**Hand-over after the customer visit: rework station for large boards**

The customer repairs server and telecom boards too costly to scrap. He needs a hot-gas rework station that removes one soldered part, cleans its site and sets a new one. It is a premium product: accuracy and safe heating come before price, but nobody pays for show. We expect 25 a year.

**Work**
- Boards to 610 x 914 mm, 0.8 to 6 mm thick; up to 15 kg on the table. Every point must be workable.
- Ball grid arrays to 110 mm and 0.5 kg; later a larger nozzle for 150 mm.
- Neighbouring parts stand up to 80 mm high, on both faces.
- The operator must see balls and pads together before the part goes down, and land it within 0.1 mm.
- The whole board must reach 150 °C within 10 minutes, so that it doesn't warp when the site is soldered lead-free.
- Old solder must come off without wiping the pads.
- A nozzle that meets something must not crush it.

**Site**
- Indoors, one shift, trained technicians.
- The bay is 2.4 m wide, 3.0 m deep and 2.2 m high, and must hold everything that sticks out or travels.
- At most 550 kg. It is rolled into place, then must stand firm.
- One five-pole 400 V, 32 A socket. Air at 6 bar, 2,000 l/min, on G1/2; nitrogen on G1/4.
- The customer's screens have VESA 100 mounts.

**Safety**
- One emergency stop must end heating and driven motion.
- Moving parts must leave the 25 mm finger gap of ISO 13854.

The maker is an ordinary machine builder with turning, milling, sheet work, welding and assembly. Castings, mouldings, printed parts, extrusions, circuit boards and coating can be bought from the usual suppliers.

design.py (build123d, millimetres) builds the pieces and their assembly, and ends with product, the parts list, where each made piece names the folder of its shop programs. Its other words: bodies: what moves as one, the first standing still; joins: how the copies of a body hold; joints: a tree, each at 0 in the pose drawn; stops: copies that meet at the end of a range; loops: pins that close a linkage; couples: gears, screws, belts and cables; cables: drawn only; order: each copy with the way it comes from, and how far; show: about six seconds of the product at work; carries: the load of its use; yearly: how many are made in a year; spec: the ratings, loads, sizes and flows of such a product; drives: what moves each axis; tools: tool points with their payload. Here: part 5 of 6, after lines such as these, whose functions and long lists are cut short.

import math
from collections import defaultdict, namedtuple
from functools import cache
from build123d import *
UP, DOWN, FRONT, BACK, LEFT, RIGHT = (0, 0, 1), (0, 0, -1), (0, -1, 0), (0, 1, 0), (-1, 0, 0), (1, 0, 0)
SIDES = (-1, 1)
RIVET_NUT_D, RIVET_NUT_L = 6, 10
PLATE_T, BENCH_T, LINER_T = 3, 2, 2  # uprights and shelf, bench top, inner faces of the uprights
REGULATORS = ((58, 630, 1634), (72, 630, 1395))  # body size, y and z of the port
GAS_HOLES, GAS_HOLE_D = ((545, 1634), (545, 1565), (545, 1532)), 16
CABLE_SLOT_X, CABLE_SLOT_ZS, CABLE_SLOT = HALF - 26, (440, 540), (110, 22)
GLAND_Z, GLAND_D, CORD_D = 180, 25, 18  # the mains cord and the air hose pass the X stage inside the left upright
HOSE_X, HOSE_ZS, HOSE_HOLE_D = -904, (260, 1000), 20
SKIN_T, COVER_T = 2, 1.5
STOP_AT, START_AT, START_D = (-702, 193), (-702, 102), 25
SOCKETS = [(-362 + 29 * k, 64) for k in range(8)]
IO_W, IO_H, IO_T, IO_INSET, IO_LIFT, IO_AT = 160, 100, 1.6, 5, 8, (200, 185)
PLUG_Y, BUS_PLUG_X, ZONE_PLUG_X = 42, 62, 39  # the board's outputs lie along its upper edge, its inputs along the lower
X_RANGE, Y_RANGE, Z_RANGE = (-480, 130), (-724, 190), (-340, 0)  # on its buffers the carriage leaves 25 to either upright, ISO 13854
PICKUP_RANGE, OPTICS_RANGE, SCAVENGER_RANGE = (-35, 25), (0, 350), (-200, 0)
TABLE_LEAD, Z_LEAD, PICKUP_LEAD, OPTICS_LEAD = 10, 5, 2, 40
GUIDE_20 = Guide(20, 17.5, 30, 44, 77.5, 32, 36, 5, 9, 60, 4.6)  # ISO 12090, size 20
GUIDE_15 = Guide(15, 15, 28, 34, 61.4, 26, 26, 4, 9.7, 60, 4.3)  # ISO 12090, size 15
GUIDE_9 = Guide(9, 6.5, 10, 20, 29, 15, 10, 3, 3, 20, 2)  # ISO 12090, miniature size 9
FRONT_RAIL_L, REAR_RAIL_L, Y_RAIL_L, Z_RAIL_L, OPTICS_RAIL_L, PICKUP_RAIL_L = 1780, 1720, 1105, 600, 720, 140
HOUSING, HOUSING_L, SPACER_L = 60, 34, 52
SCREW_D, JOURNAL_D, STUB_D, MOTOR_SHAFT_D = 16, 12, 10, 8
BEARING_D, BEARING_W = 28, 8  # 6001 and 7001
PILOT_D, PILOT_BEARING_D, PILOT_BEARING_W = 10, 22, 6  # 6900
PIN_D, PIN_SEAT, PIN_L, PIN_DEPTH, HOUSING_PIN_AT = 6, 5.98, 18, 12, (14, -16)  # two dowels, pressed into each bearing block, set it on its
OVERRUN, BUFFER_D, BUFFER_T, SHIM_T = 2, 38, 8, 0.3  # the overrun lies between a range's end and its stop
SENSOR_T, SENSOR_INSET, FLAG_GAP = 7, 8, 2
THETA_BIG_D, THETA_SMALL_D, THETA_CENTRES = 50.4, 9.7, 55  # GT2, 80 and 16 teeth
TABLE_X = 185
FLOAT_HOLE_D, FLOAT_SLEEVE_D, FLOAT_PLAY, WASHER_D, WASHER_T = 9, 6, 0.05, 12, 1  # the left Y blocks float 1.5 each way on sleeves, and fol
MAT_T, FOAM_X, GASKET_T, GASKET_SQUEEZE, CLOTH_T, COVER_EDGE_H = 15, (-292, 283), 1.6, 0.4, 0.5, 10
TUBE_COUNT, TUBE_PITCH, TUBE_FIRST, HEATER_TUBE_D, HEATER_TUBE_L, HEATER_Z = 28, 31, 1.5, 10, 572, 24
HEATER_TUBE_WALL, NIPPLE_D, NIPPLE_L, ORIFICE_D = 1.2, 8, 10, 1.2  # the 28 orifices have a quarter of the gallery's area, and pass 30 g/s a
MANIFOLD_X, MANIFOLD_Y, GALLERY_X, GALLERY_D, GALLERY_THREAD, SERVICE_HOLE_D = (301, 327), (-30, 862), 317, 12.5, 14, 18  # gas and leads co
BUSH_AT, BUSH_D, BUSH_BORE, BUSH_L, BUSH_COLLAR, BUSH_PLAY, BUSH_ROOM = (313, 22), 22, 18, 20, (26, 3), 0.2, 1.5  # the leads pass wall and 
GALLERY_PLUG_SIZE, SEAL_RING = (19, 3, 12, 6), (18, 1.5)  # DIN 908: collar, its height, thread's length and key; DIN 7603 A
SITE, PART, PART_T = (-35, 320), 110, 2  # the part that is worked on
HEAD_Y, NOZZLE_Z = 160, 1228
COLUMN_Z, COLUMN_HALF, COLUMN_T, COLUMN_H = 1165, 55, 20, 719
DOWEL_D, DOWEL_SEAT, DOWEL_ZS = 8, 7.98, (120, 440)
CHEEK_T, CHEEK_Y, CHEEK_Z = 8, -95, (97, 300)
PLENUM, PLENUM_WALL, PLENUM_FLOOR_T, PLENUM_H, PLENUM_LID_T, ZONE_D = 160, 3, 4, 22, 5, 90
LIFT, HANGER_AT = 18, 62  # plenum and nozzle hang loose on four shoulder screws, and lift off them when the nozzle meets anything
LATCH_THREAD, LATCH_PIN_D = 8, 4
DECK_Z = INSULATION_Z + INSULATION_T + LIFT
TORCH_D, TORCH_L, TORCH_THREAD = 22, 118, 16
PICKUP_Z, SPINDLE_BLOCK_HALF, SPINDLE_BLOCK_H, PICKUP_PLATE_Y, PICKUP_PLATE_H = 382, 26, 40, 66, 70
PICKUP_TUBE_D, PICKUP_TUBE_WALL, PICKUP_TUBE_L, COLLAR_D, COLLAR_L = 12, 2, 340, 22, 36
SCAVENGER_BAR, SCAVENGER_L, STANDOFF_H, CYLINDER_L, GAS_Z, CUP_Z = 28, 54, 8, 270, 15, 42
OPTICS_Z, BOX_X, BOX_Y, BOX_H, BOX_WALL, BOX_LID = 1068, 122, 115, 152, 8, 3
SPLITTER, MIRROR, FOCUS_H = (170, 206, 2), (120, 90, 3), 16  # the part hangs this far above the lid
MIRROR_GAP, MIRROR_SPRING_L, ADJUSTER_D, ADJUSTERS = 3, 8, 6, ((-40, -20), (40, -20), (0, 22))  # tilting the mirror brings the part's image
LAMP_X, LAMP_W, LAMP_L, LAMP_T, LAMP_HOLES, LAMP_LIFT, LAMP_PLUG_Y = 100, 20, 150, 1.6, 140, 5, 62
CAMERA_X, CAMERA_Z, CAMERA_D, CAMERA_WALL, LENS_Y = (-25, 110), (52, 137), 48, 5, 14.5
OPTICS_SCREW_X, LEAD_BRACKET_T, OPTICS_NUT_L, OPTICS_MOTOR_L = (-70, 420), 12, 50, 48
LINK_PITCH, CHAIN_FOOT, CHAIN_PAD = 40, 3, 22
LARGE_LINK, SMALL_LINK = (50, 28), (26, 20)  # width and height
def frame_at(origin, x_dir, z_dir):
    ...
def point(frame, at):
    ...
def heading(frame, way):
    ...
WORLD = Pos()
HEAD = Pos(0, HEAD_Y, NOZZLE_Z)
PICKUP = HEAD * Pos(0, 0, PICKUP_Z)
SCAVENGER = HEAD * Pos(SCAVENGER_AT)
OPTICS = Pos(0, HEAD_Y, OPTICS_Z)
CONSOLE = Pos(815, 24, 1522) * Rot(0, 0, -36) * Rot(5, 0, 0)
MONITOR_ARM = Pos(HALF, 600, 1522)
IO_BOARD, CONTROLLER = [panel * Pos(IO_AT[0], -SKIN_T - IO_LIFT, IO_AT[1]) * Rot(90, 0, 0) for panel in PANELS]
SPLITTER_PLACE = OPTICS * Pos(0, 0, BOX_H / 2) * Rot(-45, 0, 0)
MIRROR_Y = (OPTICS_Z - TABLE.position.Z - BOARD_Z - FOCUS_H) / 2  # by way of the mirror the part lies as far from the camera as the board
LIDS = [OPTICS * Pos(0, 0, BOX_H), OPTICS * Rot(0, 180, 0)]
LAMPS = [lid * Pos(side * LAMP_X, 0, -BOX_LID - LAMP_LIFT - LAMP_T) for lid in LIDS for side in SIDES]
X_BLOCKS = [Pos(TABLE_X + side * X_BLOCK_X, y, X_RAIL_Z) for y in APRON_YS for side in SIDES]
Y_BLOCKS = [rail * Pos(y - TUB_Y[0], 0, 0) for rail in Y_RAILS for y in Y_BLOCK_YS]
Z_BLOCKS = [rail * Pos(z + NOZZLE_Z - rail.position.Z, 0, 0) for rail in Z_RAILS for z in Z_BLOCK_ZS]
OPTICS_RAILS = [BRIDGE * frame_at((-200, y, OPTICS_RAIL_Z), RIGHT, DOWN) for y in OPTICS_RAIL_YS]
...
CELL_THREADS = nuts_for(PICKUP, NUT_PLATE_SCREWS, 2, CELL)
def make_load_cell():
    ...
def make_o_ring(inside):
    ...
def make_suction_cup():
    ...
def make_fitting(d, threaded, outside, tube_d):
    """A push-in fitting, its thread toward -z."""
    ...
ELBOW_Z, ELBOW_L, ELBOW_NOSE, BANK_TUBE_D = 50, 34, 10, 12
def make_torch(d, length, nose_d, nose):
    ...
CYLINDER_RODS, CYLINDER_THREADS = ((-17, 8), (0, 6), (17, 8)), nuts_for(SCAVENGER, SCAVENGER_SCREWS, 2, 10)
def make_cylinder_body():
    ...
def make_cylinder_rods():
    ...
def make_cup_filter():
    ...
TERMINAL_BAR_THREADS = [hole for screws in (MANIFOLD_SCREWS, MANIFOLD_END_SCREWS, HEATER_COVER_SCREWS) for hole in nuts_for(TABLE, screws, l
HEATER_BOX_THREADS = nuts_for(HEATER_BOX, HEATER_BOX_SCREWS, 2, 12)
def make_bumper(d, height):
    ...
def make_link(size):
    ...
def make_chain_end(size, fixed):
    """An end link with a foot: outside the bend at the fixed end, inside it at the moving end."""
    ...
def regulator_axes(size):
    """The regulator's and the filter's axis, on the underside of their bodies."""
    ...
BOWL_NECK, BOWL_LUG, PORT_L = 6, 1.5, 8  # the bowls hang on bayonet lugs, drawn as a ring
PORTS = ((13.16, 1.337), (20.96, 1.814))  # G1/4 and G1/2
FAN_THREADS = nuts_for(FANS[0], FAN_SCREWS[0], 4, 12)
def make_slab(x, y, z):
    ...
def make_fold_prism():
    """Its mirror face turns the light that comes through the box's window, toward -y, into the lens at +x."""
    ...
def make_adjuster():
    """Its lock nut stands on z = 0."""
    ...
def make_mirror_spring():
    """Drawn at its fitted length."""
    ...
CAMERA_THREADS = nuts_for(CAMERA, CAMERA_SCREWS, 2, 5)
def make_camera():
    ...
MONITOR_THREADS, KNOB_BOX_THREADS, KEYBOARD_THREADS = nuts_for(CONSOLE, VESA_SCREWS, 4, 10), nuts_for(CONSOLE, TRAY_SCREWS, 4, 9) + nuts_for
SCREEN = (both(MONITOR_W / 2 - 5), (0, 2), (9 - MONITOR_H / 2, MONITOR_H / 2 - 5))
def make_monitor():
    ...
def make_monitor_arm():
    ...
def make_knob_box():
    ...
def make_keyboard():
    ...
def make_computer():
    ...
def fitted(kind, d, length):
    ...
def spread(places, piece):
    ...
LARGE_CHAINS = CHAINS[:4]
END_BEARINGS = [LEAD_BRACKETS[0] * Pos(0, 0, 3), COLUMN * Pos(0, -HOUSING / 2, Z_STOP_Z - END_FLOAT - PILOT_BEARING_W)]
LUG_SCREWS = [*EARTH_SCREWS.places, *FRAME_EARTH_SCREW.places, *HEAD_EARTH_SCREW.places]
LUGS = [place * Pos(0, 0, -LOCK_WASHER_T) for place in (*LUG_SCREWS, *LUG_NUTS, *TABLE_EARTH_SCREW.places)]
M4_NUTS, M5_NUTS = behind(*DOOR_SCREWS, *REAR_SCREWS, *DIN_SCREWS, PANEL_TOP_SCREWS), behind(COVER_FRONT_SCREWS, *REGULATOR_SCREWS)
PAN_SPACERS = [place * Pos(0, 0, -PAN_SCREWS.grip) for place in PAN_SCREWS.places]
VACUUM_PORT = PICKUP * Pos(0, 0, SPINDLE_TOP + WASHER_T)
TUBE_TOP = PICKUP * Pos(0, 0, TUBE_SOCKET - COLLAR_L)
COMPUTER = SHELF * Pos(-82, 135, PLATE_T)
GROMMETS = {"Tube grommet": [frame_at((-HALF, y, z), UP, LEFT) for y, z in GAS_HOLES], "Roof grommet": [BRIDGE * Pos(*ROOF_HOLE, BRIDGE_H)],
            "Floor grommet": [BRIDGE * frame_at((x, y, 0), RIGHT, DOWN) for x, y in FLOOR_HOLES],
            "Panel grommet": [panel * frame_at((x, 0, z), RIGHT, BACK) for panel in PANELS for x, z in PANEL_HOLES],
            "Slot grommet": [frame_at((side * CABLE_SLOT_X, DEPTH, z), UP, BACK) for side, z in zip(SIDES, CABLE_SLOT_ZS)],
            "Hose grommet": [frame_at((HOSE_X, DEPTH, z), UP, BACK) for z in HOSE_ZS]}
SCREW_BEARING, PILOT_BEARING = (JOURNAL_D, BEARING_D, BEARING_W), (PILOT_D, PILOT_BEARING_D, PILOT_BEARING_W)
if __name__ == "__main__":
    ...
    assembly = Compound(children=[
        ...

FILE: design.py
        PICKUP * make_pickup_plate(),  # Pickup plate-1
        PICKUP * make_spindle_block(),  # Spindle block-1
        PICKUP * make_spindle(),  # Spindle-1
        PICKUP * make_bearing_spacer(),  # Bearing spacer-1
        PICKUP * make_ring(BEARING_D - 1, 21, (UPPER_BEARING_Z - PRELOAD_T, UPPER_BEARING_Z)),  # Wave washer-1

        PICKUP * make_ring(ABUTMENT_D, JOURNAL_D, (SPINDLE_BLOCK_H - SHIM_T, SPINDLE_BLOCK_H)),  # Spindle shim-1
        VACUUM_PORT * make_ring(ABUTMENT_D, 5.3, (-WASHER_T, 0)),  # End washer-1
        PICKUP * Pos(0, 0, TUBE_SEAL_Z) * make_o_ring(PICKUP_TUBE_D),  # Tube seal-1
        VACUUM_PORT * make_fitting(PORT_THREAD, 7, 10, 4),  # Vacuum fitting-1
        TUBE_TOP * make_pickup_tube(),  # Pickup tube-1
        TUBE_TOP * Pos(0, 0, -PICKUP_TUBE_L) * make_suction_cup(),  # Suction cup-1
        PICKUP * make_rotation_plate(),  # Rotation plate-1
        THETA_MOTOR * make_stepper_17(40, 5),  # Rotation motor-1
        THETA_MOTOR * make_motor_shaft(5, 30, 24, -1),  # Rotation motor shaft-1
        PICKUP * make_pulley(JOURNAL_D, 19, (SPINDLE_BLOCK_H, 54, SPINDLE_TOP), THETA_BIG_D, 55, THETA_THREADS[0], index=9),  # Spindle pulley-1
        THETA_MOTOR * make_pulley(5, 13, (7, 14, 23), THETA_SMALL_D, 13, THETA_THREADS[1]),  # Rotation pulley-1
        PICKUP * Rot(0, 0, 180) * make_belt(THETA_BIG_D, THETA_SMALL_D, THETA_CENTRES, 1.4, (55.5, 61.5)),  # Rotation belt-1
        PICKUP * make_load_cell(),  # Load cell-1
        LEAD_NUT * make_nut_plate(),  # Nut plate-1
        LEAD_MOTOR * make_motor_shelf(),  # Motor shelf-1
        LEAD_MOTOR * make_stepper_17(40, 8),  # Pickup motor-1
        LEAD_MOTOR * make_ring(8, 0, (-30, 105)),  # Pickup lead screw-1
        LEAD_NUT * make_lead_nut(8, 10.2, 11, 22, 3.5, 16),  # Pickup nut-1
        SCAVENGER * make_cylinder_body(),  # Scavenger cylinder-1
        SCAVENGER * make_cylinder_rods(),  # Scavenger rods-1
        *spread(SCAVENGER_SCREWS.seats(WORLD, SCAVENGER_SCREWS.grip), make_ring(8, 4.3, (0, STANDOFF_H))),  # Ceramic standoff
        SCAVENGER_FOOT * make_scavenger_body(),  # Scavenger body-1
        SCAVENGER_FOOT * make_scavenger_tip(),  # Scavenger tip-1
        SCAVENGER_FOOT * make_gas_sleeve(),  # Gas sleeve-1
        TIP_HEATER * make_torch(TIP_HEATER_D, TIP_HEATER_L, TIP_HEATER_THREAD, TIP_HEATER_NOSE),  # Tip heater-1
        SOLDER_CUP * make_solder_cup(),  # Solder cup-1
        SOLDER_CUP * make_cup_filter(),  # Cup filter-1
        HEIGHT_SENSOR * make_height_sensor(),  # Height sensor-1

        *spread(OPTICS_RAILS, make_rail(GUIDE_15, OPTICS_RAIL_L)),  # Optics rail
        *spread(OPTICS_BLOCKS, make_guide_block(GUIDE_15)),  # Optics block
        *spread(LEAD_BRACKETS, make_lead_bracket()),  # Lead bracket
        LEAD_BRACKETS[1] * make_stepper_17(OPTICS_MOTOR_L, PILOT_D, OPTICS_MOTOR_L),  # Optics motor-1
        LEAD_BRACKETS[1] * make_optics_screw(),  # Optics lead screw-1
        OPTICS_NUT * make_lead_nut(10, 17.95, 20, 32, 5, 25),  # Optics nut-1
        *spread(END_BEARINGS, make_inner_ring(*PILOT_BEARING)),  # End bearing inner ring
        *spread(END_BEARINGS, make_outer_ring(*PILOT_BEARING)),  # End bearing outer ring
        OPTICS_NUT * make_optics_nut_block(),  # Optics nut block-1
        OPTICS * make_optics_arm(),  # Optics arm-1
        OPTICS_ANGLES[0] * make_fixed_angle(),  # Fixed angle-1
        OPTICS_ANGLES[1] * make_moving_angle(),  # Moving angle-1
        WORLD * make_optics_tray(),  # Optics tray-1
        *spread(BOX_SIDES, make_box_side()),  # Box side
        OPTICS * make_box_rear(),  # Box rear-1
        OPTICS * make_box_front(),  # Box front-1
        *spread(LIDS, make_box_lid()),  # Box lid
        *spread(BEARERS, make_splitter_bearer()),  # Splitter bearer
        SPLITTER_PLACE * make_slab(*(both(size / 2) for size in SPLITTER)),  # Beam splitter-1
        OPTICS * make_mirror_block(),  # Mirror block-1
        *spread(MIRROR_ADJUSTERS, make_adjuster()),  # Mirror adjuster
        *spread(MIRROR_SCREWS.seats(WORLD, MIRROR_SPRING_L), make_mirror_spring()),  # Mirror spring
        OPTICS * Pos(0, MIRROR_Y, BOX_H / 2) * make_slab(both(MIRROR[0] / 2), (0, MIRROR[2]), both(MIRROR[1] / 2)),  # Rear mirror-1
        *spread([lid * Pos(p) * Rot(180, 0, 0) for lid in LIDS for p in grid(both(LAMP_X), both(LAMP_HOLES / 2), 0)], make_ring(4.2, 3, (0, BOX_LID + LAMP_LIFT))),  # Lamp standoff
        *spread(LAMPS, make_lamp_board()),  # Lamp board
        OPTICS * make_camera_housing(),  # Camera housing-1
        CAMERA * make_camera(),  # Camera-1
        CAMERA * make_fold_prism(),  # Fold prism-1
        KNOB * make_bumper(22, 14),  # Polariser knob-1
        OPTICS * make_light_shield(),  # Light shield-1

        *spread([chain.foot for chain in LARGE_CHAINS], make_chain_end(LARGE_LINK, True)),  # Chain foot
        *spread([link for chain in LARGE_CHAINS for link in chain.links], make_link(LARGE_LINK)),  # Chain link
        *spread([chain.head for chain in LARGE_CHAINS], make_chain_end(LARGE_LINK, False)),  # Chain head
        OPTICS_CHAIN.foot * make_chain_end(SMALL_LINK, True),  # Small chain foot-1
        *spread(OPTICS_CHAIN.links, make_link(SMALL_LINK)),  # Small chain link
        OPTICS_CHAIN.head * make_chain_end(SMALL_LINK, False),  # Small chain head-1

        MONITOR_ARM * make_monitor_arm(),  # Monitor arm-1
        CONSOLE * make_console_post(),  # Console post-1
        CONSOLE * make_monitor(),  # Monitor-1
        CONSOLE * make_slab(*SCREEN),  # Screen-1
        CONSOLE * make_keyboard_tray(),  # Keyboard tray-1
        CONSOLE * make_knob_box(),  # Lamp control-1
        *spread([CONSOLE * frame_at((x, KNOB_BOX_Y, CONSOLE_KNOB_Z), RIGHT, FRONT) for x in CONSOLE_KNOB_XS], make_ring(22, 0, (0, 16))),  # Lamp knob
        KEYBOARD * make_keyboard(),  # Keyboard-1
        COMPUTER * make_computer(),  # Computer-1

        *fitted(BUTTON, 3, 6),  # Button screw M3x6
        *fitted(BUTTON, 3, 8),  # Button screw M3x8
        *fitted(BUTTON, 3, 10),  # Button screw M3x10
        *fitted(BUTTON, 4, 6),  # Button screw M4x6
        *fitted(BUTTON, 4, 8),  # Button screw M4x8
        *fitted(BUTTON, 4, 10),  # Button screw M4x10
        *fitted(BUTTON, 4, 12),  # Button screw M4x12
        *fitted(BUTTON, 4, 16),  # Button screw M4x16
        *fitted(BUTTON, 5, 8),  # Button screw M5x8
        *fitted(BUTTON, 5, 10),  # Button screw M5x10
        *fitted(BUTTON, 5, 12),  # Button screw M5x12
        *fitted(BUTTON, 5, 16),  # Button screw M5x16
        *fitted(BUTTON, 5, 20),  # Button screw M5x20
        *fitted(BUTTON, 6, 10),  # Button screw M6x10
        *fitted(CAP, 3, 8),  # Cap screw M3x8
        *fitted(CAP, 3, 10),  # Cap screw M3x10
        *fitted(CAP, 3, 12),  # Cap screw M3x12
        *fitted(CAP, 3, 16),  # Cap screw M3x16
        *fitted(CAP, 3, 25),  # Cap screw M3x25
        *fitted(CAP, 3, 35),  # Cap screw M3x35
        *fitted(CAP, 4, 8),  # Cap screw M4x8
        *fitted(CAP, 4, 10),  # Cap screw M4x10
        *fitted(CAP, 4, 16),  # Cap screw M4x16
        *fitted(CAP, 4, 20),  # Cap screw M4x20
        *fitted(CAP, 4, 25),  # Cap screw M4x25
        *fitted(CAP, 4, 35),  # Cap screw M4x35
        *fitted(CAP, 4, 40),  # Cap screw M4x40
        *fitted(CAP, 4, 50),  # Cap screw M4x50
        *fitted(CAP, 4, 60),  # Cap screw M4x60
        *fitted(CAP, 4, 70),  # Cap screw M4x70
        *fitted(CAP, 5, 10),  # Cap screw M5x10
        *fitted(CAP, 5, 12),  # Cap screw M5x12
        *fitted(CAP, 5, 16),  # Cap screw M5x16
        *fitted(CAP, 5, 20),  # Cap screw M5x20
        *fitted(CAP, 5, 35),  # Cap screw M5x35
        *fitted(CAP, 5, 40),  # Cap screw M5x40
        *fitted(CAP, 5, 50),  # Cap screw M5x50
        *fitted(CAP, 5, 65),  # Cap screw M5x65
        *fitted(CAP, 5, 75),  # Cap screw M5x75
        *fitted(CAP, 6, 16),  # Cap screw M6x16
        *fitted(CAP, 6, 20),  # Cap screw M6x20
        *fitted(CAP, 6, 25),  # Cap screw M6x25
        *fitted(GRUB, 3, 4),  # Set screw M3x4
        *fitted(GRUB, 4, 5),  # Set screw M4x5
        *fitted(GRUB, 4, 6),  # Set screw M4x6
        *fitted(GRUB, 4, 8),  # Set screw M4x8
        *fitted(GRUB, 4, 10),  # Set screw M4x10
        *fitted(GRUB, 6, 12),  # Set screw M6x12
        *fitted(SHOULDER, 4, 1),  # Shoulder screw M4x1
        *fitted(SHOULDER, 4, 2),  # Shoulder screw M4x2
        *fitted(SHOULDER, 4, 3),  # Shoulder screw M4x3
        *fitted(SHOULDER, 8, 50),  # Shoulder screw M8x50
        *fitted(THUMB, 5, 12),  # Thumb screw M5x12
        *fitted(THUMB, 5, 16),  # Thumb screw M5x16
        *fitted(THUMB, 5, 40),  # Thumb screw M5x40
    ])

# ---------------------------------------------------------------- parts list: for each piece the body of each copy, and what it is
STEEL, SHEET, ZINC_SHEET, STAINLESS, ALUMINIUM = "mild steel S235", "steel DC01", "galvanised steel DX51D", "stainless steel 304", "aluminium 6061-T6"
IVORY, BLACK, ANODISED, BRIGHT, BARE = "#d9d7c8 paint", "#1b1c1f paint", "#1b1c1f anodised", "aluminium", "stainless steel"
F, C, T, H, N, P, S, O = ["frame"], ["carriage"], ["table"], ["head"], ["plenum"], ["pickup"], ["scavenger"], ["optics"]


def made(bodies, material, finish, **more):
    return bodies, {"material": material, "finish": finish, **more}


def bought(bodies, name, finish, material, grams=None, threads=None, **more):
    return bodies, {"bought": name, "finish": finish, "material": material, **({"grams": grams} if grams else {}), **({"threads": threads} if threads else {}), **more}


def standard(bodies, name, **more):
    return bodies, {"bought": name, **more}


def front_port(k):
    size, (d, pitch) = REGULATORS[k][0], PORTS[k]
    mouth = Vector(regulator_axes(size)[0].X, -size / 2 - 12, 0)
    return [thread(False, d, mouth, mouth + (0, PORT_L + 3, 0), pitch)]


def stud(d, length, pitch=None, male=True):
    return [thread(male, d, (0, 0, 0), (0, 0, -length), pitch)]


def link_bodies(chain):
    return [f"{chain.tag} chain {k + 1}" for k in range(len(chain.links))]


GUIDES = {size: f"linear guide size {size}, rail and blocks with wipers" for size in (9, 15, 20)}
TABLE_SCREW, Z_SCREW = "ball screw 16 x 10 with flanged nut, ends machined", "ball screw 16 x 5 with flanged nut, ends machined"
TABLE_MOTOR, Z_MOTOR = "stepper motor NEMA 23, 1.9 N m, 3 A, with encoder", "stepper motor NEMA 23, 1.2 N m, 3 A, with encoder"
SCREW_BRAKE = "spring-applied brake 24 V 6 W, 0.5 N m, with hub and pulse sensor"
NITROGEN_GROUP, AIR_GROUP = "filter-regulator group G1/4 with gauge, 10 bar", "filter-regulator group G1/2 with gauge, 10 bar"
THETA, PICKUP_MOTOR, OPTICS_MOTOR = "stepper motor NEMA 17, 0.4 N m, 1.5 A", "stepper motor NEMA 17, 0.4 N m, 1.5 A, with lead screw Tr8 x 2 and nut", "stepper motor NEMA 17, 0.55 N m, 2 A, with steep lead screw 10 x 40, rear shaft end and nut"
CASTER, CYLINDER, MONITOR, LAMP_CONTROL = "levelling caster 250 kg, M12 stem", "guided air cylinder 16 x 200 with rod lock and two reed switches", "monitor 24 inch, 24 V 25 W, VESA 100", "two-knob lamp control, USB"
STOP, START = "emergency stop button 22 mm, two break contacts, with yellow plate", "push button 22 mm, one make contact, with plate"
LARGE_CHAIN, SMALL_CHAIN, ANGULAR = "cable chain 41 x 24 inside, pitch 40, with end links", "cable chain 17 x 16 inside, pitch 40, with end links", "angular-contact ball bearing 7001"
BUTTON_THREAD = [thread(True, 22, (0, 0, 0), (0, 0, -12), 1)]
STUD_BODIES = F * 4 + H * 3
LUG_BODIES = F * 3 + H + STUD_BODIES + T
SCREW_STANDARDS = {CAP: "ISO4762", BUTTON: "ISO7380", GRUB: "ISO4026"}

def fastener(kind, d, length):
    bodies = [body for _, body in FASTENERS[kind, d, length]]
    if kind == THUMB:
        return bought(bodies, f"knurled thumb screw DIN 464 M{d}x{length}", "blackened steel", "steel", threads=stud(d, length))
    if kind == SHOULDER:
        norm, wide, play, threaded = SHOULDERS[d]
        return bought(bodies, f"stainless shoulder screw {norm}, M{d}, shoulder {wide} x {length}", BARE, STAINLESS, threads=[thread(True, d, (0, 0, -length - play), (0, 0, -length - play - threaded))])
    return standard(bodies, f"{SCREW_STANDARDS[kind]} M{d}x{length}", finish="blackened steel" if kind == GRUB or d == 6 else "zinc steel")


PARTS = {
    **{name: made(F * count, STEEL, IVORY) for name, count in {
        "Front apron": 1, "Rear apron": 1, "Apron cap": 2, "Front leg": 2, "Leg foot": 2, "Side rail": 2, "Low rail": 2, "Side post": 2, "Stretcher": 3, "Bench bearer": 2,
        "Left upright": 1, "Right upright": 1, "Guard pad": 6, "Arm pad": 1, "Upright liner": 2, "Upright foot": 2, "Computer shelf": 1, "Bridge beam": 1, "Centre post": 1, "Bridge floor": 1, "Bridge roof": 1, "Bench top": 1,
        "Front rail pad": 1, "Rear rail pad": 1, "Optics rail pad": 2, "Column pad": 1}.items()},
    "Rivet nut": bought(F * 4, "knurled countersunk blind rivet nut M4", "zinc steel", "steel", threads=[thread(False, 4, (0, 0, -3), (0, 0, -RIVET_NUT_L))]),
    "Caster plate": bought(F * 4, CASTER, "zinc steel", "steel", 300, [thread(True, 12, (0, 0, 0), (0, 0, 12))]),
    "Caster": bought(F * 4, CASTER, "#e6e2d3 paint", "aluminium", 500),
    "Caster foot": bought(F * 4, CASTER, "black plastic", "PA6", 215), "Caster leveller": bought(F * 4, CASTER, "#7a2420 plastic", "PA6"),
    "Caster wheel": bought(F * 4, CASTER, "black plastic", "PA6"),
    "Loop guard": made(F * 3, STAINLESS, BARE),
    "Nitrogen regulator": bought(F, NITROGEN_GROUP, "#e4e2d8 paint", "aluminium", 870, front_port(0)), "Nitrogen filter bowl": bought(F, NITROGEN_GROUP, "clear", "PC"),
    "Air regulator": bought(F, AIR_GROUP, "#e4e2d8 paint", "aluminium", 1530, front_port(1)), "Air filter bowl": bought(F, AIR_GROUP, "clear", "PC"),
    "Port plug": bought(F, AIR_GROUP, "brass", "brass", threads=stud(PORTS[1][0], PORT_L, PORTS[1][1])),
    "Left door": made(F, SHEET, IVORY), "Right door": made(F, SHEET, IVORY), "Mains panel": made(F, SHEET, IVORY), "Rear panel": made(F, SHEET, IVORY),
    "Edge strip": bought(F, "clip-on edge strip for sheet of 1.5", "black rubber", "rubber EPDM"),
    "Clinch nut M4": standard(F * len(M4_NUTS), "CLINCH M4"), "Clinch nut M5": standard(H * 4 + F * 4, "CLINCH M5"),
    "Stop button": bought(F, STOP, "#d3201c plastic", "PA6", 60, BUTTON_THREAD), "Stop plate": bought(F, STOP, "#f2cf12 plastic", "PA6"),
    "Start button": bought(F, START, "#139a6b plastic", "PA6", 35, [*BUTTON_THREAD, thread(True, START_D, (0, 0, 2), (0, 0, 8), 1)]), "Start plate": bought(F, START, "black plastic", "PA6"),
    "Start bezel": bought(F, START, "chrome", "zinc", threads=[thread(False, START_D, (0, 0, 2), (0, 0, 8), 1)]),
    "Button nut": bought(F * 2, "panel nut M22 x 1", "black plastic", "PA6", threads=[thread(False, 22, (0, 0, -COVER_T), (0, 0, -COVER_T - 6), 1)]),
    "Thermocouple socket": bought(F * len(SOCKETS), "snap-in miniature thermocouple jack, type K", "#f2d81c plastic", "PA6"),
    "Fan": bought(F * 2, "fan 120 x 25, 24 V 3 W, with filter mat and threaded corners", "black plastic", "PBT-GF30", 160, FAN_THREADS),
    "Mains plug": bought(F, "IEC 60309 plug 400 V three-phase 32 A, five poles", "#c4231d plastic", "PA6", 330),
    "Earth lug": bought(LUG_BODIES, "ring terminal M5 for 6 mm2, earth", "brass", "brass"),
    "Earth stud": standard(STUD_BODIES, "STUD M5x12"), "Stud nut": standard(STUD_BODIES, "ISO4032 M5"),
    "Main switch": bought(F, "load-break main switch 3-pole 400 V 40 A, for a handle of 22 mm", "grey plastic", "PA6 V0", 200, [thread(False, 22, (0, 0, -COVER_T), (0, 0, -14), 1)]),
    "Switch handle": bought(F, "padlockable handle 22 mm", "black plastic", "PA6", 60, BUTTON_THREAD),
    "Cable gland": bought(F, f"cable gland M{GLAND_D} x 1.5 with strain relief", "black plastic", "PA6", threads=stud(GLAND_D, 10, 1.5)),
    "Gland nut": bought(F, f"weld nut M{GLAND_D} x 1.5", "steel", "steel", threads=[thread(False, GLAND_D, (0, 0, -PLATE_T), (0, 0, -PLATE_T - 6), 1.5)]),
    "Electric panel": made(F * 2, ZINC_SHEET, "zinc steel"),
    "Lock washer": bought(LUG_BODIES, "toothed lock washer DIN 6798 A 5.3", "zinc steel", "steel"), "Earth nut": standard(F * 2, "CLINCH M5"),
    **{name: bought(F * len(places), f"snap-in grommet for a hole of {d}", "black rubber", "rubber EPDM") for (name, places), d in zip(GROMMETS.items(), (GAS_HOLE_D, ROOF_HOLE_D, FLOOR_HOLE_D, PANEL_HOLE_D, "{} x {}".format(*CABLE_SLOT), HOSE_HOLE_D))},
    "DIN rail": bought(F * 4, "DIN rail 35 x 7.5", "zinc steel", "steel"),
    **{name: bought(F * len(xs), what, f"{colour} plastic", "PA6 V0", grams) for name, what, _, _, _, grams, colour, _, xs in DEVICES},
    "Board spacer": standard(F * 8, f"STANDOFF M3x{SKIN_T + IO_LIFT}"),
    "Heater control board": made(F, "FR4", "green"),
    "Motion controller": bought(F, "six-axis motion controller with load cell input and Ethernet, 24 V 8 W", "dark grey paint", "aluminium", 450),

    "Front X rail": bought(F, GUIDES[20], "steel", "steel"), "Rear X rail": bought(F, GUIDES[20], "steel", "steel"),
    "X block": bought(C * 4, GUIDES[20], "steel", "steel", 300, block_threads(GUIDE_20)),
    "Y rail": bought(T * 2, GUIDES[15], "steel", "steel"), "Y block": bought(C * 4, GUIDES[15], "steel", "steel", 180, block_threads(GUIDE_15)),
    "Block washer": bought(C * 16, f"washer DIN 9021 4.3 x {WASHER_D}", "zinc steel", "steel"), "Block sleeve": bought(C * 8, f"ground spacer sleeve {FLOAT_SLEEVE_D} x 4.3 x {Y_BLOCK_GRIP + FLOAT_PLAY}", "steel", "steel"),
    "Z rail": bought(F * 2, GUIDES[15], "steel", "steel"), "Z block": bought(H * 4, GUIDES[15], "steel", "steel", 180, block_threads(GUIDE_15)),
    "X screw": bought(["x screw"], TABLE_SCREW, "steel", "steel", threads=LOCK_THREAD), "X nut": bought(C, TABLE_SCREW, "steel", "steel"),
    "Y screw": bought(["y screw"], TABLE_SCREW, "steel", "steel", threads=LOCK_THREAD), "Y nut": bought(T, TABLE_SCREW, "steel", "steel"),
    "Z screw": bought(["z screw"], Z_SCREW, "steel", "steel", threads=LOCK_THREAD), "Z nut": bought(H, Z_SCREW, "steel", "steel"),
    "Nut block": made(list(NUT_BODIES), ALUMINIUM, ANODISED),
    "Screw housing": made([*DRIVE_BODIES, *DRIVE_BODIES[:2]], ALUMINIUM, ANODISED),
    "Housing dowel": standard([body for body in DRIVE_BODIES * 2 for _ in SIDES], f"ISO2338 {PIN_D}x{PIN_L}"),
    "Buffer": bought([*DRIVE_BODIES, *DRIVE_BODIES[:2]], f"self-adhesive buffer ring {BUFFER_D} x 18 x {BUFFER_T}", "black rubber", "rubber NBR"),
    "Bearing shim": bought(list(DRIVE_BODIES), "shim ring DIN 988 20 x 28, chosen so that the outer rings stand 0.05 proud", "steel", "steel"),
    "Screw bearing inner ring": bought([body for body in ROTOR_BODIES for _ in range(2)], ANGULAR, "steel", "steel"),
    "Screw bearing outer ring": bought([body for body in DRIVE_BODIES for _ in range(2)], ANGULAR, "steel", "steel"),
    "Bearing inner ring": standard([*ROTOR_BODIES[:2], "spindle", "spindle"], "BEARING 6001"),
    "Bearing outer ring": standard([*DRIVE_BODIES[:2], "pickup", "pickup"], "BEARING 6001"),
    "Lock nut": bought(list(ROTOR_BODIES), "bearing lock nut M12 x 1 with locking screw", "blackened steel", "steel", threads=[thread(False, JOURNAL_D, (0, 0, -HOUSING_L), (0, 0, -HOUSING_L - 8), 1)]),
    "Circlip": bought(list(ROTOR_BODIES[:2]), "circlip DIN 471 12 x 1", "blackened steel", "spring steel", flexible=True),
    "Coupling": bought(list(ROTOR_BODIES[:2]), "bellows coupling 25 x 30, bores 8 and 10", "aluminium", "aluminium", threads=COUPLING_THREADS),
    "Motor spacer": made(list(DRIVE_BODIES[:2]), ALUMINIUM, ANODISED),
    "Table motor": bought(list(DRIVE_BODIES[:2]), TABLE_MOTOR, BLACK, "steel", 1100), "Table motor shaft": bought(list(ROTOR_BODIES[:2]), TABLE_MOTOR, "steel", "steel"),
    "Z motor": bought(F, Z_MOTOR, BLACK, "steel", 750), "Z motor shaft": bought(["z motor"], Z_MOTOR, "steel", "steel"), "Motor nut": standard(F * 4, "ISO7040 M5"),
    "Z screw pulley": bought(["z screw"], "timing pulley HTD 5M, 20 teeth, bore 10", "aluminium", "aluminium", threads=Z_PULLEY_THREADS[0]),
    "Z motor pulley": bought(["z motor"], "timing pulley HTD 5M, 20 teeth, bore 8", "aluminium", "aluminium", threads=Z_PULLEY_THREADS[1]),
    "Z belt": bought(F, "timing belt HTD 260-5M-9", "black rubber", "rubber CR"),
    "Screw brake": bought(F, SCREW_BRAKE, "blackened steel", "steel"), "Brake hub": bought(["z screw"], SCREW_BRAKE, "steel", "steel", threads=BRAKE_HUB_THREADS),
    "Limit sensor": bought(SENSOR_BODIES, "flat inductive proximity sensor 24 V, 4 mm on all metals, three wires", "#e8a512 plastic", "PBT-GF30"),

    "Carriage plate": made(C, ALUMINIUM, ANODISED), "Carriage beam": made(C * 2, ALUMINIUM, ANODISED), "Nut riser": made(C, ALUMINIUM, ANODISED), "Limit flag": made(C, ZINC_SHEET, "zinc steel"),
    "Side housing": made(C, SHEET, BLACK), "Screw cover": made(C, SHEET, BLACK),
    "Chain lug": made(C, STEEL, BLACK), "Chain hanger": made(C, STEEL, BLACK), "Chain shelf": made(F, STEEL, BLACK), "Chain arm": made(T, STEEL, BLACK),
    "X tray": made(F, SHEET, BLACK), "Power tray": made(C, SHEET, BLACK), "Signal tray": made(C, SHEET, BLACK), "Optics tray": made(F, SHEET, BLACK),
    "Junction block": bought(C + H, "junction block with plugs for motors, sensors and heaters and push-in gas unions", "grey plastic", "PA6 V0", 220),

    **{name: made(T * count, ALUMINIUM, ANODISED) for name, count in {
        "Left side": 1, "Right side": 1, "Left ledge": 1, "Right ledge": 1, "Left top rail": 1, "Right top rail": 1, "Table front": 1, "Front bar": 1, "Rear wall": 1, "Rear bar": 1,
        "Nut arm": 1, "Clamp bar": 2, "Lock shoe": 2, "Guide shoe": 2, "Support strip": 2, "Support bar": 2}.items()},
    "Clamp rail": bought(T, GUIDES[15], "steel", "steel"), "Clamp block": bought(T * 2, GUIDES[15], "steel", "steel", 180, block_threads(GUIDE_15)),
    "Table floor": made(T, "aluminium 5052-H32", BLACK), "Part nest": made(T, STAINLESS, BARE),
    "Support pin": bought(T * 4, "board support pin with M5 stud, height adjustable", BARE, STAINLESS, threads=stud(5, 8)),
    "Bumper": bought(T * 2, "rubber buffer 24 x 26 with M6 stud", "black rubber", "rubber NR", threads=stud(6, 8)),
    "Heater junction box": bought(T, f"die-cast terminal box {2 * HEATER_BOX_HALF} x {HEATER_BOX_D} x {HEATER_BOX_H} with ceramic terminals, earth stud, gas union and glands", BLACK, "aluminium", 2100, HEATER_BOX_THREADS),
    "Board finger": made(T * 4, "stainless spring steel 301", "blackened steel", flexible=True),
    "Work board": bought(T, "circuit board under repair, 600 x 495", "#79cfd6 plastic", "FR4", 2400, prop=True),
    "Heater pan": made(T, STAINLESS, BARE), "Pan spacer": bought(T * len(PAN_SPACERS), "ceramic washer 12 x 4.5 x 3", "white", "ceramic"),
    "Heater mat": bought(T, f"microporous insulation panel, {MAT_T} thick, 0.025 W/mK, for 1000 C", "white", "ceramic fibre", 1900),
    "Gas manifold": made(T, "aluminium 6063-T6", BRIGHT),  # plug, elbow and restrictors are set in high-temperature thread sealant

    "Gallery plug": bought(T, f"screw plug DIN 908 M{GALLERY_THREAD} x 1.5", BARE, STAINLESS, threads=stud(GALLERY_THREAD, GALLERY_PLUG_SIZE[2])),
    "Sealing ring": bought(T, f"aluminium sealing washer DIN 7603 A {GALLERY_THREAD} x {SEAL_RING[0]} x {SEAL_RING[1]}", BRIGHT, "aluminium"),
    "Lead bush": bought(T, f"glazed steatite lead-through bush {BUSH_D} x {BUSH_BORE} x {BUSH_L} with collar and rounded mouths", "white", "ceramic"),
    "Gas elbow": bought(T, f"long push-in swivel elbow M{GALLERY_THREAD} x 1.5 for tube {BANK_TUBE_D}, FKM seals", BARE, STAINLESS, threads=stud(GALLERY_THREAD, ELBOW_NOSE)),
    "Restrictor": bought(T * TUBE_COUNT, f"restrictor nipple M6, bore {ORIFICE_D}, with barbed spigot", "brass", "brass", threads=[thread(True, 6, (0, 0, 0), (-8, 0, 0))]),
    "Heater tube": made(T * TUBE_COUNT, STAINLESS, BARE),
    "Heating element": bought(T * TUBE_COUNT, "sheathed heating element 230 V 400 W with centring stars and plug, two leads and earth", BARE, STAINLESS, 52),
    "Terminal bar": bought(T, "ceramic terminal bar, 28 pairs of screw terminals in three banks, with earth rail, thermocouples and thermal cut-outs", "white", "ceramic", 1300, TERMINAL_BAR_THREADS),
    "Foam core": bought(T, "open-cell aluminium foam, 20 pores per inch, 20 thick, with channels", "grey", "aluminium foam", 2100),
    "Heater gasket": bought(T, "ceramic-fibre gasket, 2 thick", "white", "ceramic-fibre felt", 60),
    "Heater cloth": bought(T, "stainless wire cloth, 100 mesh", "dark grey", STAINLESS, 450),
    "Heater cover": made(T, STAINLESS, BARE),
    **{name: made(T, STAINLESS, BARE) for name in ("Spot bar", "Spot base", "Nut strip", "Spot plenum", "Spot grille")},
    "Spot heater": bought(T, "inline gas heater 230 V 1500 W with thermocouple and thermal cut-out, M16 x 1 nose", BARE, STAINLESS, 130, stud(TORCH_THREAD, PLENUM_LID_T)),

    "Column plate": made(F, ALUMINIUM, ANODISED), "Dowel": standard(F * 2, f"ISO2338 {DOWEL_D}x{COLUMN_T}"), "Top plate": made(F, ALUMINIUM, ANODISED), "Z stop": made(F, ALUMINIUM, ANODISED),
    "Belt cap": made(F, "PA12", "#26272b plastic"), "Chain plate": made(F, STEEL, BLACK),
    "Block pad": made(H * 4, ALUMINIUM, ANODISED), "Z carriage": made(H, ALUMINIUM, ANODISED), "Head arm": made(H * 2, ALUMINIUM, ANODISED), "Head plate": made(H, ALUMINIUM, ANODISED),
    "Chain spacer": made(H, ALUMINIUM, ANODISED), "Heater cheek": made(H * 2, ALUMINIUM, "#d3243a anodised"), "Heater deck": made(H, ALUMINIUM, BRIGHT),
    "Touch sensor": bought(H * 2, "barrel inductive sensor M5 x 0.5, 24 V, 1.5 mm, three wires, normally closed", BARE, STAINLESS, threads=stud(TOUCH_D, CHEEK_T, FINE[TOUCH_D])),
    "Insulation block": bought(N, "calcium silicate board 164 x 164 x 22, drilled", "white", "ceramic", 480),
    **{name: made(N * count, STAINLESS, BARE) for name, count in {"Plenum lid": 1, "Plenum wall": 1, "Zone ring": 1, "Centre sleeve": 1, "Plenum floor": 1, "Nozzle flange": 1, "Nozzle half": 2, "Nozzle baffle": 1}.items()},
    "Nozzle latch": bought(N, f"stainless index plunger M{LATCH_THREAD}, pin {LATCH_PIN_D}, with steel knob", BARE, STAINLESS, threads=stud(LATCH_THREAD, PLENUM_FLOOR_T)),
    "Top heater": bought(N * 4, "inline gas heater 230 V 1100 W with thermocouple and thermal cut-out, M16 x 1 nose", BARE, STAINLESS, 130, stud(TORCH_THREAD, PLENUM_LID_T)),
    "Left head side": made(H, SHEET, IVORY), "Right head side": made(H, SHEET, IVORY), "Head front": made(H, SHEET, IVORY),

    "Pickup rail": bought(H, GUIDES[9], "steel", "steel"), "Pickup block": bought(P * 2, GUIDES[9], "steel", "steel", 16, block_threads(GUIDE_9)),
    "Pickup plate": made(P, ALUMINIUM, BRIGHT), "Spindle block": made(P, ALUMINIUM, BRIGHT), "Rotation plate": made(P, ALUMINIUM, BRIGHT), "Nut plate": made(P, ALUMINIUM, BRIGHT),
    "Spindle": made(["spindle"], "stainless steel 303", BARE), "Tube seal": standard(["spindle"], f"ORING {PICKUP_TUBE_D}x1.5", material="rubber FKM"),
    "Wave washer": bought(P, "wave spring washer 27 x 21 for bearing 6001, 60 N", "blackened steel", "spring steel", flexible=True),
    "Spindle shim": bought(["spindle"], f"shim ring DIN 988 {JOURNAL_D} x {ABUTMENT_D} x {SHIM_T}", "steel", "steel"), "End washer": bought(["spindle"], f"sealing washer 5.3 x {ABUTMENT_D} x {WASHER_T}", "zinc steel", "steel"),
    "Vacuum fitting": bought(["spindle"], "rotary push-in fitting M5 for tube 4, ball bearing", "brass", "brass", threads=stud(PORT_THREAD, 7)),
    "Pickup tube": made(["spindle"], STAINLESS, BARE), "Bearing spacer": made(["spindle"], STAINLESS, BARE),
    "Suction cup": bought(["spindle"], f"all-metal suction cup 20 for 600 C, lapped lip, M{CUP_THREAD} stud", BARE, STAINLESS, threads=[thread(True, CUP_THREAD, (0, 0, 0), (0, 0, 8))]),
    "Rotation motor": bought(P, THETA, BLACK, "steel", 270, NEMA17_THREADS), "Rotation motor shaft": bought(["theta motor"], THETA, "steel", "steel"),
    "Spindle pulley": bought(["spindle"], "timing pulley GT2, 80 teeth, bore 12, with index hole", "aluminium", "aluminium", threads=THETA_THREADS[0]),
    "Rotation pulley": bought(["theta motor"], "timing pulley GT2, 16 teeth, bore 5", "aluminium", "aluminium", threads=THETA_THREADS[1]),
    "Rotation belt": bought(P, "timing belt GT2 214-2M-6", "black rubber", "rubber CR"),
    "Load cell": bought(P, "bar load cell 30 kg with overload stops, four wires", "aluminium", "aluminium", threads=CELL_THREADS),
    "Motor shelf": made(H, ALUMINIUM, BRIGHT),
    "Pickup motor": bought(H, PICKUP_MOTOR, BLACK, "steel", 270, NEMA17_THREADS), "Pickup lead screw": bought(["pickup screw"], PICKUP_MOTOR, "steel", "steel"), "Pickup nut": bought(P, PICKUP_MOTOR, "brass", "brass"),
    "Scavenger cylinder": bought(H, CYLINDER, "aluminium", "aluminium"), "Scavenger rods": bought(S, CYLINDER, "steel", "steel", threads=CYLINDER_THREADS),
    "Ceramic standoff": bought(S * 2, f"ceramic standoff 8 x 4.3 x {STANDOFF_H}", "white", "ceramic"),
    "Scavenger body": made(S, "stainless steel 303", BARE), "Scavenger tip": made(S, STAINLESS, BARE), "Gas sleeve": made(S, STAINLESS, BARE), "Solder cup": made(S, ALUMINIUM, BRIGHT),
    "Cup filter": bought(S, f"sintered stainless filter cap M{FILTER_THREAD} x 1 with hose nipple", BARE, STAINLESS, 30, [thread(True, FILTER_THREAD, (0, 0, CUP_L), (0, 0, CUP_L - FILTER_L), FINE[FILTER_THREAD])]),
    "Tip heater": bought(S, "inline gas heater 230 V 400 W with thermocouple and thermal cut-out, M12 x 1 nose", BARE, STAINLESS, 60, stud(TIP_HEATER_THREAD, TIP_HEATER_NOSE, FINE[TIP_HEATER_THREAD])),
    "Height sensor": bought(H, "laser distance sensor 24 V 1 W, class 1, range 150 to 300, repeats to 0.02", "#26272b plastic", "aluminium", 60),

    "Optics rail": bought(F * 2, GUIDES[15], "steel", "steel"), "Optics block": bought(O * 4, GUIDES[15], "steel", "steel", 180, block_threads(GUIDE_15)),
    "Lead bracket": made(F * 2, ALUMINIUM, ANODISED),
    "Optics motor": bought(F, OPTICS_MOTOR, BLACK, "steel", 360, NEMA17_THREADS), "Optics lead screw": bought(["optics screw"], OPTICS_MOTOR, "steel", "steel"), "Optics nut": bought(O, OPTICS_MOTOR, "white plastic", "acetal (POM)"),
    "End bearing inner ring": standard(["optics screw", "z screw"], "BEARING 6900"), "End bearing outer ring": standard(F * 2, "BEARING 6900"),
    **{name: made(O * count, ALUMINIUM, ANODISED) for name, count in {"Optics nut block": 1, "Optics arm": 1, "Box side": 2, "Box rear": 1, "Box front": 1, "Box lid": 2, "Mirror block": 1, "Splitter bearer": 2, "Camera housing": 1}.items()},
    "Fixed angle": made(F, STEEL, BLACK), "Moving angle": made(O, STEEL, BLACK), "Light shield": made(O, SHEET, "#2c2d33 paint"),
    "Beam splitter": bought(O, "plate beam splitter 50/50, 170 x 206 x 2", "clear", "glass"), "Rear mirror": bought(O, "first-surface mirror 120 x 90 x 3", "chrome", "glass"),
    "Mirror adjuster": bought(O * 3, "ball-tipped adjusting screw M6 x 0.5 with lock nut", BARE, STAINLESS, threads=stud(ADJUSTER_D, BOX_WALL, FINE[ADJUSTER_D])),
    "Mirror spring": bought(O * 2, f"compression spring 0.8 x 6.3, 13 free and {MIRROR_SPRING_L} fitted, 30 N", BARE, "spring steel", flexible=True),
    "Lamp standoff": standard(O * 8, f"STANDOFF M3x{BOX_LID + LAMP_LIFT}"), "Lamp board": made(O * 4, "FR4", "white"),
    "Camera": bought(O, "camera, 20 megapixels, USB 5 V 3 W, with lens and polariser", BLACK, "aluminium", 130, CAMERA_THREADS),
    "Fold prism": bought(O, "right-angle mirror prism 24", "clear", "glass"), "Polariser knob": bought(O, "knurled knob 22 with M4 stud", "aluminium", "aluminium", threads=stud(4, CAMERA_WALL)),

    "Chain foot": bought([chain.bodies[0] for chain in LARGE_CHAINS], LARGE_CHAIN, "#222327 plastic", "PA6-GF30"),
    "Chain link": bought([body for chain in LARGE_CHAINS for body in link_bodies(chain)], LARGE_CHAIN, "#222327 plastic", "PA6-GF30"),
    "Chain head": bought([chain.bodies[1] for chain in LARGE_CHAINS], LARGE_CHAIN, "#222327 plastic", "PA6-GF30"),
    "Small chain foot": bought(F, SMALL_CHAIN, "#222327 plastic", "PA6-GF30"),
    "Small chain link": bought(link_bodies(OPTICS_CHAIN), SMALL_CHAIN, "#222327 plastic", "PA6-GF30"),
    "Small chain head": bought(O, SMALL_CHAIN, "#222327 plastic", "PA6-GF30"),

    "Monitor arm": bought(F, "wall-mounted monitor arm, VESA 100, 12 kg", BLACK, "aluminium", 2400), "Console post": made(F, STEEL, BLACK),
    "Monitor": bought(F, MONITOR, "black plastic", "ABS", 2600, MONITOR_THREADS), "Screen": bought(F, MONITOR, "#a9cdfb", "glass"),
    "Keyboard tray": made(F, SHEET, BLACK),
    "Lamp control": bought(F, LAMP_CONTROL, "#c9c6bc paint", "aluminium", 220, KNOB_BOX_THREADS), "Lamp knob": bought(F * 2, LAMP_CONTROL, "black plastic", "ABS"),
    "Keyboard": bought(F, "compact keyboard, USB", "#2a2c33 plastic", "ABS", 420, KEYBOARD_THREADS),
    "Computer": bought(F, "computer tower, 230 V 260 W", "#141418 paint", "steel", 6500),

    **{f"{kind} M{d}x{length}": fastener(kind, d, length) for kind, d, length in FASTENERS},
}
BODIES = defaultdict(list, frame=[])
for piece, (bodies, _) in PARTS.items():
    for number, body in enumerate(bodies, 1):
        BODIES[body].append(f"{piece}-{number}")


def every(*names):
    return [f"{name}-{k + 1}" for name in names for k in range(len(PARTS[name][0]))]


def some(name, *numbers):
    return [f"{name}-{k}" for k in numbers]


def listed(vector):
    return [round(v, 4) for v in vector]


def chain_copies(chain):
    if chain is OPTICS_CHAIN:
        return every("Small chain foot", "Small chain link", "Small chain head")
    k = CHAINS.index(chain)
    first = sum(len(other.links) for other in CHAINS[:k])
    return [f"Chain foot-{k + 1}", *some("Chain link", *range(first + 1, first + len(chain.links) + 1)), f"Chain head-{k + 1}"]


# ---------------------------------------------------------------- joins
def joined(how, first, *others):
    return [[first, other, how] for other in others]


def pairs(how, firsts, seconds):
    return [[a, b, how] for a, b in zip(firsts, seconds)]


UPRIGHT_COPIES = every("Left upright", "Right upright")
COVERS = every("Left door", "Right door", "Mains panel", "Rear panel", "Left head side", "Right head side", "Head front")
M4_HOSTS = [*(COVERS[k] for k in [1, 1, 0, 0] * 2 + [2, 2, 3, 3] * 2), *some("Electric panel", *[1] * 6, *[2] * 6, 1, 1, 2, 2)]
BEARING_BLOCKS = every("Screw housing", "Z stop")
M5_HOSTS = ["Right head side-1"] * 2 + ["Left head side-1"] * 2 + ["Left upright-1"] * 4
JOINS = [
    # the frame is MAG welded; nozzle, plenum and spot heater are TIG welded
    *(join for k, upright in enumerate(UPRIGHT_COPIES, 1) for join in (
        *joined("weld", upright, f"Upright liner-{k}", f"Upright foot-{k}", f"Side rail-{k}", f"Low rail-{k}", f"Side post-{k}", "Bridge roof-1"),
        *joined("weld", f"Upright liner-{k}", *every("Stretcher"), "Rear apron-1", "Bridge beam-1", "Bridge floor-1"),
        *joined("weld", f"Front leg-{k}", f"Leg foot-{k}", f"Low rail-{k}", "Front apron-1"),
        *joined("weld", f"Side post-{k}", f"Low rail-{k}", f"Side rail-{k}"),
        *joined("weld", "Front apron-1", f"Apron cap-{k}", f"Side rail-{k}", f"Bench bearer-{k}"),
        *joined("weld", "Rear apron-1", f"Bench bearer-{k}"))),
    *joined("weld", "Left upright-1", *every("Guard pad", "Gland nut")), ["Right upright-1", "Arm pad-1", "weld"],
    *joined("weld", "Centre post-1", "Bridge beam-1", "Stretcher-3", "Column pad-1"), *joined("weld", "Bridge beam-1", *every("Optics rail pad")),

    *pairs("weld", every("Front apron", "Rear apron", "Chain shelf", "Chain hanger"), every("Front rail pad", "Rear rail pad", "X tray", "Power tray")),
    *joined("weld", "Computer shelf-1", "Stretcher-1", "Stretcher-2", "Low rail-2"),
    *joined("weld", "Plenum wall-1", "Plenum lid-1", "Plenum floor-1"), *joined("weld", "Plenum floor-1", "Zone ring-1", "Centre sleeve-1"), ["Insulation block-1", "Plenum lid-1", "rests"],
    *joined("weld", "Nozzle half-1", "Nozzle half-2", "Nozzle flange-1", "Nozzle baffle-1"), *joined("weld", "Nozzle half-2", "Nozzle flange-1", "Nozzle baffle-1"),
    *joined("weld", "Spot plenum-1", "Spot base-1", "Spot grille-1"),
    *pairs("press", every("Clinch nut M4"), M4_HOSTS), *pairs("press", every("Clinch nut M5"), M5_HOSTS), *pairs("press", every("Earth stud"), COVERS),
    *pairs("press", every("Board spacer"), some("Electric panel", *[1] * 4, *[2] * 4)),
    *pairs("crimp", every("Rivet nut"), some("Side rail", 1, 1, 2, 2)),
    *pairs("press", every("Lamp standoff"), ["Box lid-1"] * 4 + ["Box lid-2"] * 4),
    *pairs("press", every("Earth nut"), every("Electric panel")),
    *pairs("snap", every(*GROMMETS), ["Left upright-1"] * 3 + ["Bridge roof-1"] + ["Bridge floor-1"] * 2 + some("Electric panel", 1, 1, 1, 2, 2, 2) + UPRIGHT_COPIES + ["Left upright-1"] * 2),
    ["Edge strip-1", "Right door-1", "snap"],
    *joined("press", "Column pad-1", *every("Dowel")),
    *pairs("press", every("Housing dowel"), [copy for copy in BEARING_BLOCKS for _ in SIDES]),
    *pairs("press", every("Heater tube"), every("Restrictor")),
    *pairs("press", every("Heater tube"), every("Heating element")),
    *pairs("press", some("Bearing inner ring", 1, 2), every("X screw", "Y screw")),  # their outer rings float
    *pairs("press", every("End bearing inner ring"), every("Optics lead screw", "Z screw")),
    *joined("snap", "Left door-1", *every("Thermocouple socket")),
    *([copy, f"DIN rail-{device[-2] + 1}", "snap"] for device in DEVICES for copy in every(device[0])),
    *pairs("glue", every("Buffer"), [*some("Screw housing", 1, 2), "Z stop-1", *some("Screw housing", 4, 5)]),
    *joined("glue", "Beam splitter-1", *every("Splitter bearer")), ["Rear mirror-1", "Mirror block-1", "glue"], ["Fold prism-1", "Camera housing-1", "glue"],  # elastic silicone
    ["Lead bush-1", "Rear wall-1", "glue"],  # high-temperature silicone
    ["Computer-1", "Computer shelf-1", "rests"],
]


# ---------------------------------------------------------------- joints and drives
def slide(name, on, moves, frame, axis, limits, **more):
    return {"name": name, "type": "slide", "on": on, "moves": moves, "at": listed(frame.position), "axis": list(axis), "range": list(limits), **more}


def hinge(name, on, moves, frame, axis=UP, **more):
    return {"name": name, "type": "hinge", "on": on, "moves": moves, "at": listed(frame.position), "axis": listed(heading(frame, axis)), **more}


LINK_SWING = (-2, 60)  # what a pin allows, from straight; the moving end link swivels, and the links' stop faces are left off


def chain_pins(chain):
    """For each pin its name, the bodies before and after it, its place and its turn as drawn."""
    bodies = [chain.bodies[0], *link_bodies(chain), chain.bodies[1]]
    return [(f"{chain.tag} pin {k + 1}", *pin) for k, pin in enumerate(zip(bodies, bodies[1:], [*chain.links, chain.head], chain.turns))]


def chain_hinges(chain):
    """The links hang on one another from both ends toward the closing pin."""
    hinges = [hinge(name, *((before, after, place, FRONT) if k < chain.closing else (after, before, place, BACK)), limp=True,
                    range=[round(limit - turn, 1) for limit in LINK_SWING]) for k, (name, before, after, place, turn) in enumerate(chain_pins(chain))]
    return hinges[:chain.closing] + hinges[:chain.closing:-1]


JOINTS = [
    slide("x", "frame", "carriage", X_BLOCKS[0], RIGHT, X_RANGE),
    slide("y", "carriage", "table", Y_BLOCKS[0], BACK, Y_RANGE),
    slide("optics", "frame", "optics", OPTICS_BLOCKS[0], RIGHT, OPTICS_RANGE),
    slide("z", "frame", "head", Z_BLOCKS[0], UP, Z_RANGE, after={"optics": OPTICS_RANGE[1], "x": -TABLE_X - SITE[0], "y": HEAD_Y - SITE[1]}),
    slide("pickup", "head", "pickup", PICKUP_BLOCKS[0], UP, PICKUP_RANGE, after={"optics": OPTICS_RANGE[1]}),
    slide("plenum", "head", "plenum", HEAD * Pos(0, 0, DECK_Z), UP, (0, LIFT), holds_by="load"),
    hinge("rotation", "pickup", "spindle", PICKUP, range=[-180, 180]),
    slide("scavenger", "head", "scavenger", SCAVENGER, UP, SCAVENGER_RANGE, after={"optics": OPTICS_RANGE[1]}),
    *(hinge(rotor, body, rotor, drive) for rotor, body, drive in zip(ROTOR_BODIES, DRIVE_BODIES, DRIVES)),
    hinge("z motor", "frame", "z motor", MOTORS[2], DOWN),
    hinge("pickup screw", "head", "pickup screw", LEAD_MOTOR),
    hinge("theta motor", "pickup", "theta motor", THETA_MOTOR),
    hinge("optics screw", "frame", "optics screw", LEAD_BRACKETS[1]),
    *(joint for chain in CHAINS for joint in chain_hinges(chain)),
]
STOPS = [{"joint": "plenum", "at": 0, "between": [PLENUM_SCREWS.copies[0], "Heater deck-1"]}, {"joint": "plenum", "at": LIFT, "between": ["Insulation block-1", "Heater deck-1"]}]
LOOPS = [{"between": [before, after], "at": listed(place.position), "axis": listed(heading(place, FRONT))} for _, before, after, place, _ in (chain_pins(chain)[chain.closing] for chain in CHAINS)]
COUPLES = [
    {"follows": "x screw", "drive": "x", "ratio": 360 / TABLE_LEAD, "between": ["X screw-1", "X nut-1"], "unit": True},
    {"follows": "y screw", "drive": "y", "ratio": -360 / TABLE_LEAD, "between": ["Y screw-1", "Y nut-1"], "unit": True},
    {"follows": "z screw", "drive": "z", "ratio": 360 / Z_LEAD, "between": ["Z screw-1", "Z nut-1"], "unit": True},
    {"follows": "z motor", "drive": "z screw", "ratio": 1, "between": ["Z motor pulley-1", "Z screw pulley-1"], "belt": "Z belt-1"},
    {"follows": "pickup screw", "drive": "pickup", "ratio": 360 / PICKUP_LEAD, "between": ["Pickup lead screw-1", "Pickup nut-1"], "unit": True},
    {"follows": "theta motor", "drive": "rotation", "ratio": 5, "between": ["Rotation pulley-1", "Spindle pulley-1"], "belt": "Rotation belt-1"},
    {"follows": "optics screw", "drive": "optics", "ratio": 360 / OPTICS_LEAD, "between": ["Optics lead screw-1", "Optics nut-1"], "unit": True},
]
# Thrust = 2 pi x torque x efficiency / lead; rated at a third of the holding torque, which a stepper keeps at speed.
# The scavenger's cylinder works at 5 bar: 100 N downward on its bore of 16, and 86 N upward round its rod of 6.
DRIVE_RATINGS = [
    {"joint": "x", "by": ["Table motor-1", "Table motor shaft-1"], "rated": 350, "peak": 900, "speed": 100},
    {"joint": "y", "by": ["Table motor-2", "Table motor shaft-2"], "rated": 350, "peak": 900, "speed": 100},
    {"joint": "z", "by": ["Z motor-1", "Z motor shaft-1"], "rated": 420, "peak": 1100, "speed": 50, "brake": True},
    {"joint": "pickup", "by": ["Pickup motor-1", "Pickup lead screw-1"], "rated": 100, "peak": 300, "speed": 25},
    {"joint": "rotation", "by": ["Rotation motor-1", "Rotation motor shaft-1"], "rated": 0.6, "peak": 1.8, "speed": 60},
    {"joint": "optics", "by": ["Optics motor-1", "Optics lead screw-1"], "rated": 20, "peak": 60, "speed": 200},
    {"joint": "scavenger", "by": ["Scavenger cylinder-1", "Scavenger rods-1"], "rated": 80, "peak": 100, "speed": 100, "brake": True},
]

# ---------------------------------------------------------------- cables and tubes
# 400 V, three phases, 27, 25 and 28 A: plug, cord 5 x 6 mm2, mains terminals, main switch, C32 breaker with 30 mA residual-current trip.
#   The earth goes on to a stud on the frame, on each panel and on each cover, by a wire of its own to the table and to the head's plate, covers, plenum and scavenger, and in the heater cables to each heater's sheath.
#   Contactor 1 feeds the six fused heater relays (top centre and top rim 9.6 A each, spot 6.5 A, bottom banks of 9, 9 and 10 tubes 15.7 to 17.4 A) and the tip controller (1.7 A); heater terminals;
#   each phase has a core of 6 mm2 from the contactor to its pair of relays: a small bank, top centre and tip; a small bank and top rim; the large bank and spot. The neutral, 6 mm2, runs from the breaker to the heater terminals;
#   one cable to the head; to the table five single chain cores of 6 mm2 (three banks, spot, neutral), which the chains bend to 13 diameters or more.
#   The C10 control breaker feeds the logic supply and the computer, which stay on, and through contactor 2 the motor supply.
# 48 V 10 A, motor supply: stepper drives 1 to 6 (5 A peak each) for X, Y, Z, pickup, rotation and optics. X, Y and Z have their encoders in the motor cable.
#   Drive 3 lifts the brake on the Z screw (24 V 0.25 A), and drops it if the brake's pulses and the motor's encoder disagree.
# 24 V 10 A, logic supply: safety relay, limiter and contactor coils 0.6 A, motion controller 0.4 A, heater control board 0.3 A, valves and ejectors 1.1 A, lamps 0.3 A, fans 0.3 A, sensors 0.3 A, monitor 1.1 A.
# Stop button: both break contacts go to the safety relay. It drops both contactors and the dump valve and tells the controller: heaters and drives are dead, the Z brake falls in,
#   and the scavenger's cylinder is vented and held by its rod lock. The start button resets it.
# Over-temperature: the cut-outs of all heaters in one loop, and the gas pressure switch, go to the latching limiter. Its contact lies in contactor 1's coil lead, so it opens the supply ahead of a shorted relay.
# Limit, touch and height sensors, both reed switches and load cell: signal terminals, then the motion controller's inputs. It stops Z when the plenum lifts, lets it go only up from there, and moves the optics only with the scavenger up.
# Thermocouples: the heater control board, whose outputs switch the relays; the scavenger's goes to the tip controller. Lamps: the part's pair and the board's pair have a cable and two dimmer channels each.
# Gas: regulators, valve island, one tube to each heater zone; through the dump valve to the cylinder and its rod lock; one ejector each for pickup and scavenger. Camera, console and controller go to the computer.
# The monitor's 24 V lead comes from the signal terminals, and is tied to the console's cable.
# No plastic lies over the bottom heater: its gas and its glass-braided leads come in from behind, and the spot heater's run in one corrugated stainless hose. Tubes near the top heaters are PTFE.
POWER, NEUTRAL, MOTOR, SIGNAL, COUPLE, EARTH, GAS, HOT = "black rubber", "#7db4e6 plastic", "#26272b rubber", "grey plastic", "#e3c81a plastic", "#7fb51f plastic", "#2f6fd6 plastic", "white plastic"
BEND = 3.4  # diameters of radius
LANE_Y = 535  # the free plane between the doors and the devices
to, Lane = dict, namedtuple("Lane", "chain place")


def marks(body, start, *steps):
    """The corners of a run. A step is a point, the coordinates that change, another body's name, a lane of a chain, or a function of the last corner."""
    found = [(body, Vector(start), None)]
    for step in steps:
        last = found[-1][1]
        if isinstance(step, str):
            body = step
        elif isinstance(step, Lane):
            (chain, lane), body = step, step.chain.bodies[1]
            found += [(link_body, point(link, (LINK_PITCH / 2, *lane)), heading(link, RIGHT)) for link_body, link in zip(link_bodies(chain), chain.links)]
            found.append((body, point(chain.head, (CHAIN_PAD, *lane)), heading(chain.head, RIGHT)))
        elif isinstance(step, dict):
            found.append((body, Vector(*(step.get(axis, value) for axis, value in zip("xyz", last))), None))
        else:
            found += [(body, Vector(corner), None) for corner in (step(last) if callable(step) else [step])]
    return found


def cable(d, finish, run):
    through = []
    for k, (body, at, way) in enumerate(run):
        if way is not None or k in (0, len(run) - 1):
            through.append((body, at, way if way is not None else (run[k or 1][1] - run[(k or 1) - 1][1]).normalized()))
            continue
        legs = at - run[k - 1][1], run[k + 1][1] - at
        near, far = (leg.normalized() for leg in legs)
        reach = min(max(BEND * d * math.tan(math.radians(near.get_angle(far)) / 2), 1.5 * d), *(leg.length - 0.5 for leg in legs))
        through += [(body, at - near * reach, near), (body, at + far * reach, far)]
    kept = [mark for mark, after in zip(through, through[1:]) if (after[1] - mark[1]).dot(mark[2]) > 0.3] + through[-1:]
    return {"d": d, "finish": finish, "through": [[body, [round(v, 2) for v in at], [round(v, 3) for v in way]] for body, at, way in kept]}


def lead(d, finish, body, start, *steps):
    return cable(d, finish, marks(body, start, *steps))


def chained(d, finish, chain, lane, before, after):
    """Lies in a lane of a chain. before leads away from the chain's fixed end, after from its moving end."""
    mouth = chain.bodies[0], point(chain.foot, (LINK_PITCH - CHAIN_PAD, *lane))
    return cable(d, finish, marks(*mouth, *before)[::-1] + marks(*mouth, Lane(chain, lane), *after)[1:])


def terminal(name, k=0, row=1, x=0):
    _, _, _, height, depth, *_ = next(device for device in DEVICES if device[0] == name)
    return point(DEVICE_PLACES[name][k], (x, -0.7 * depth, row * 0.4 * height))


def into(end):
    """Along and up in the lane, then straight back into a terminal."""
    def corners(last):
        square_off = abs(end.X - last.X) > 100 and abs(end.Z - last.Z) > 100
        return [(end.X, last.Y, last.Z)] * square_off + [(end.X, last.Y, end.Z), end]
    return corners


def wire(d, finish, start, end, y=LANE_Y):
    return lead(d, finish, "frame", start, to(y=y), into(end))


def board_plug(x, row):
    return point(IO_BOARD, (x, row * PLUG_Y, IO_T))


def controller_plug(x, z):
    return point(CONTROLLER, (x, z, 36))


def sensor_end(k, way=1):
    return point(SENSORS[k], (15 * way, 0, SENSOR_T / 2))
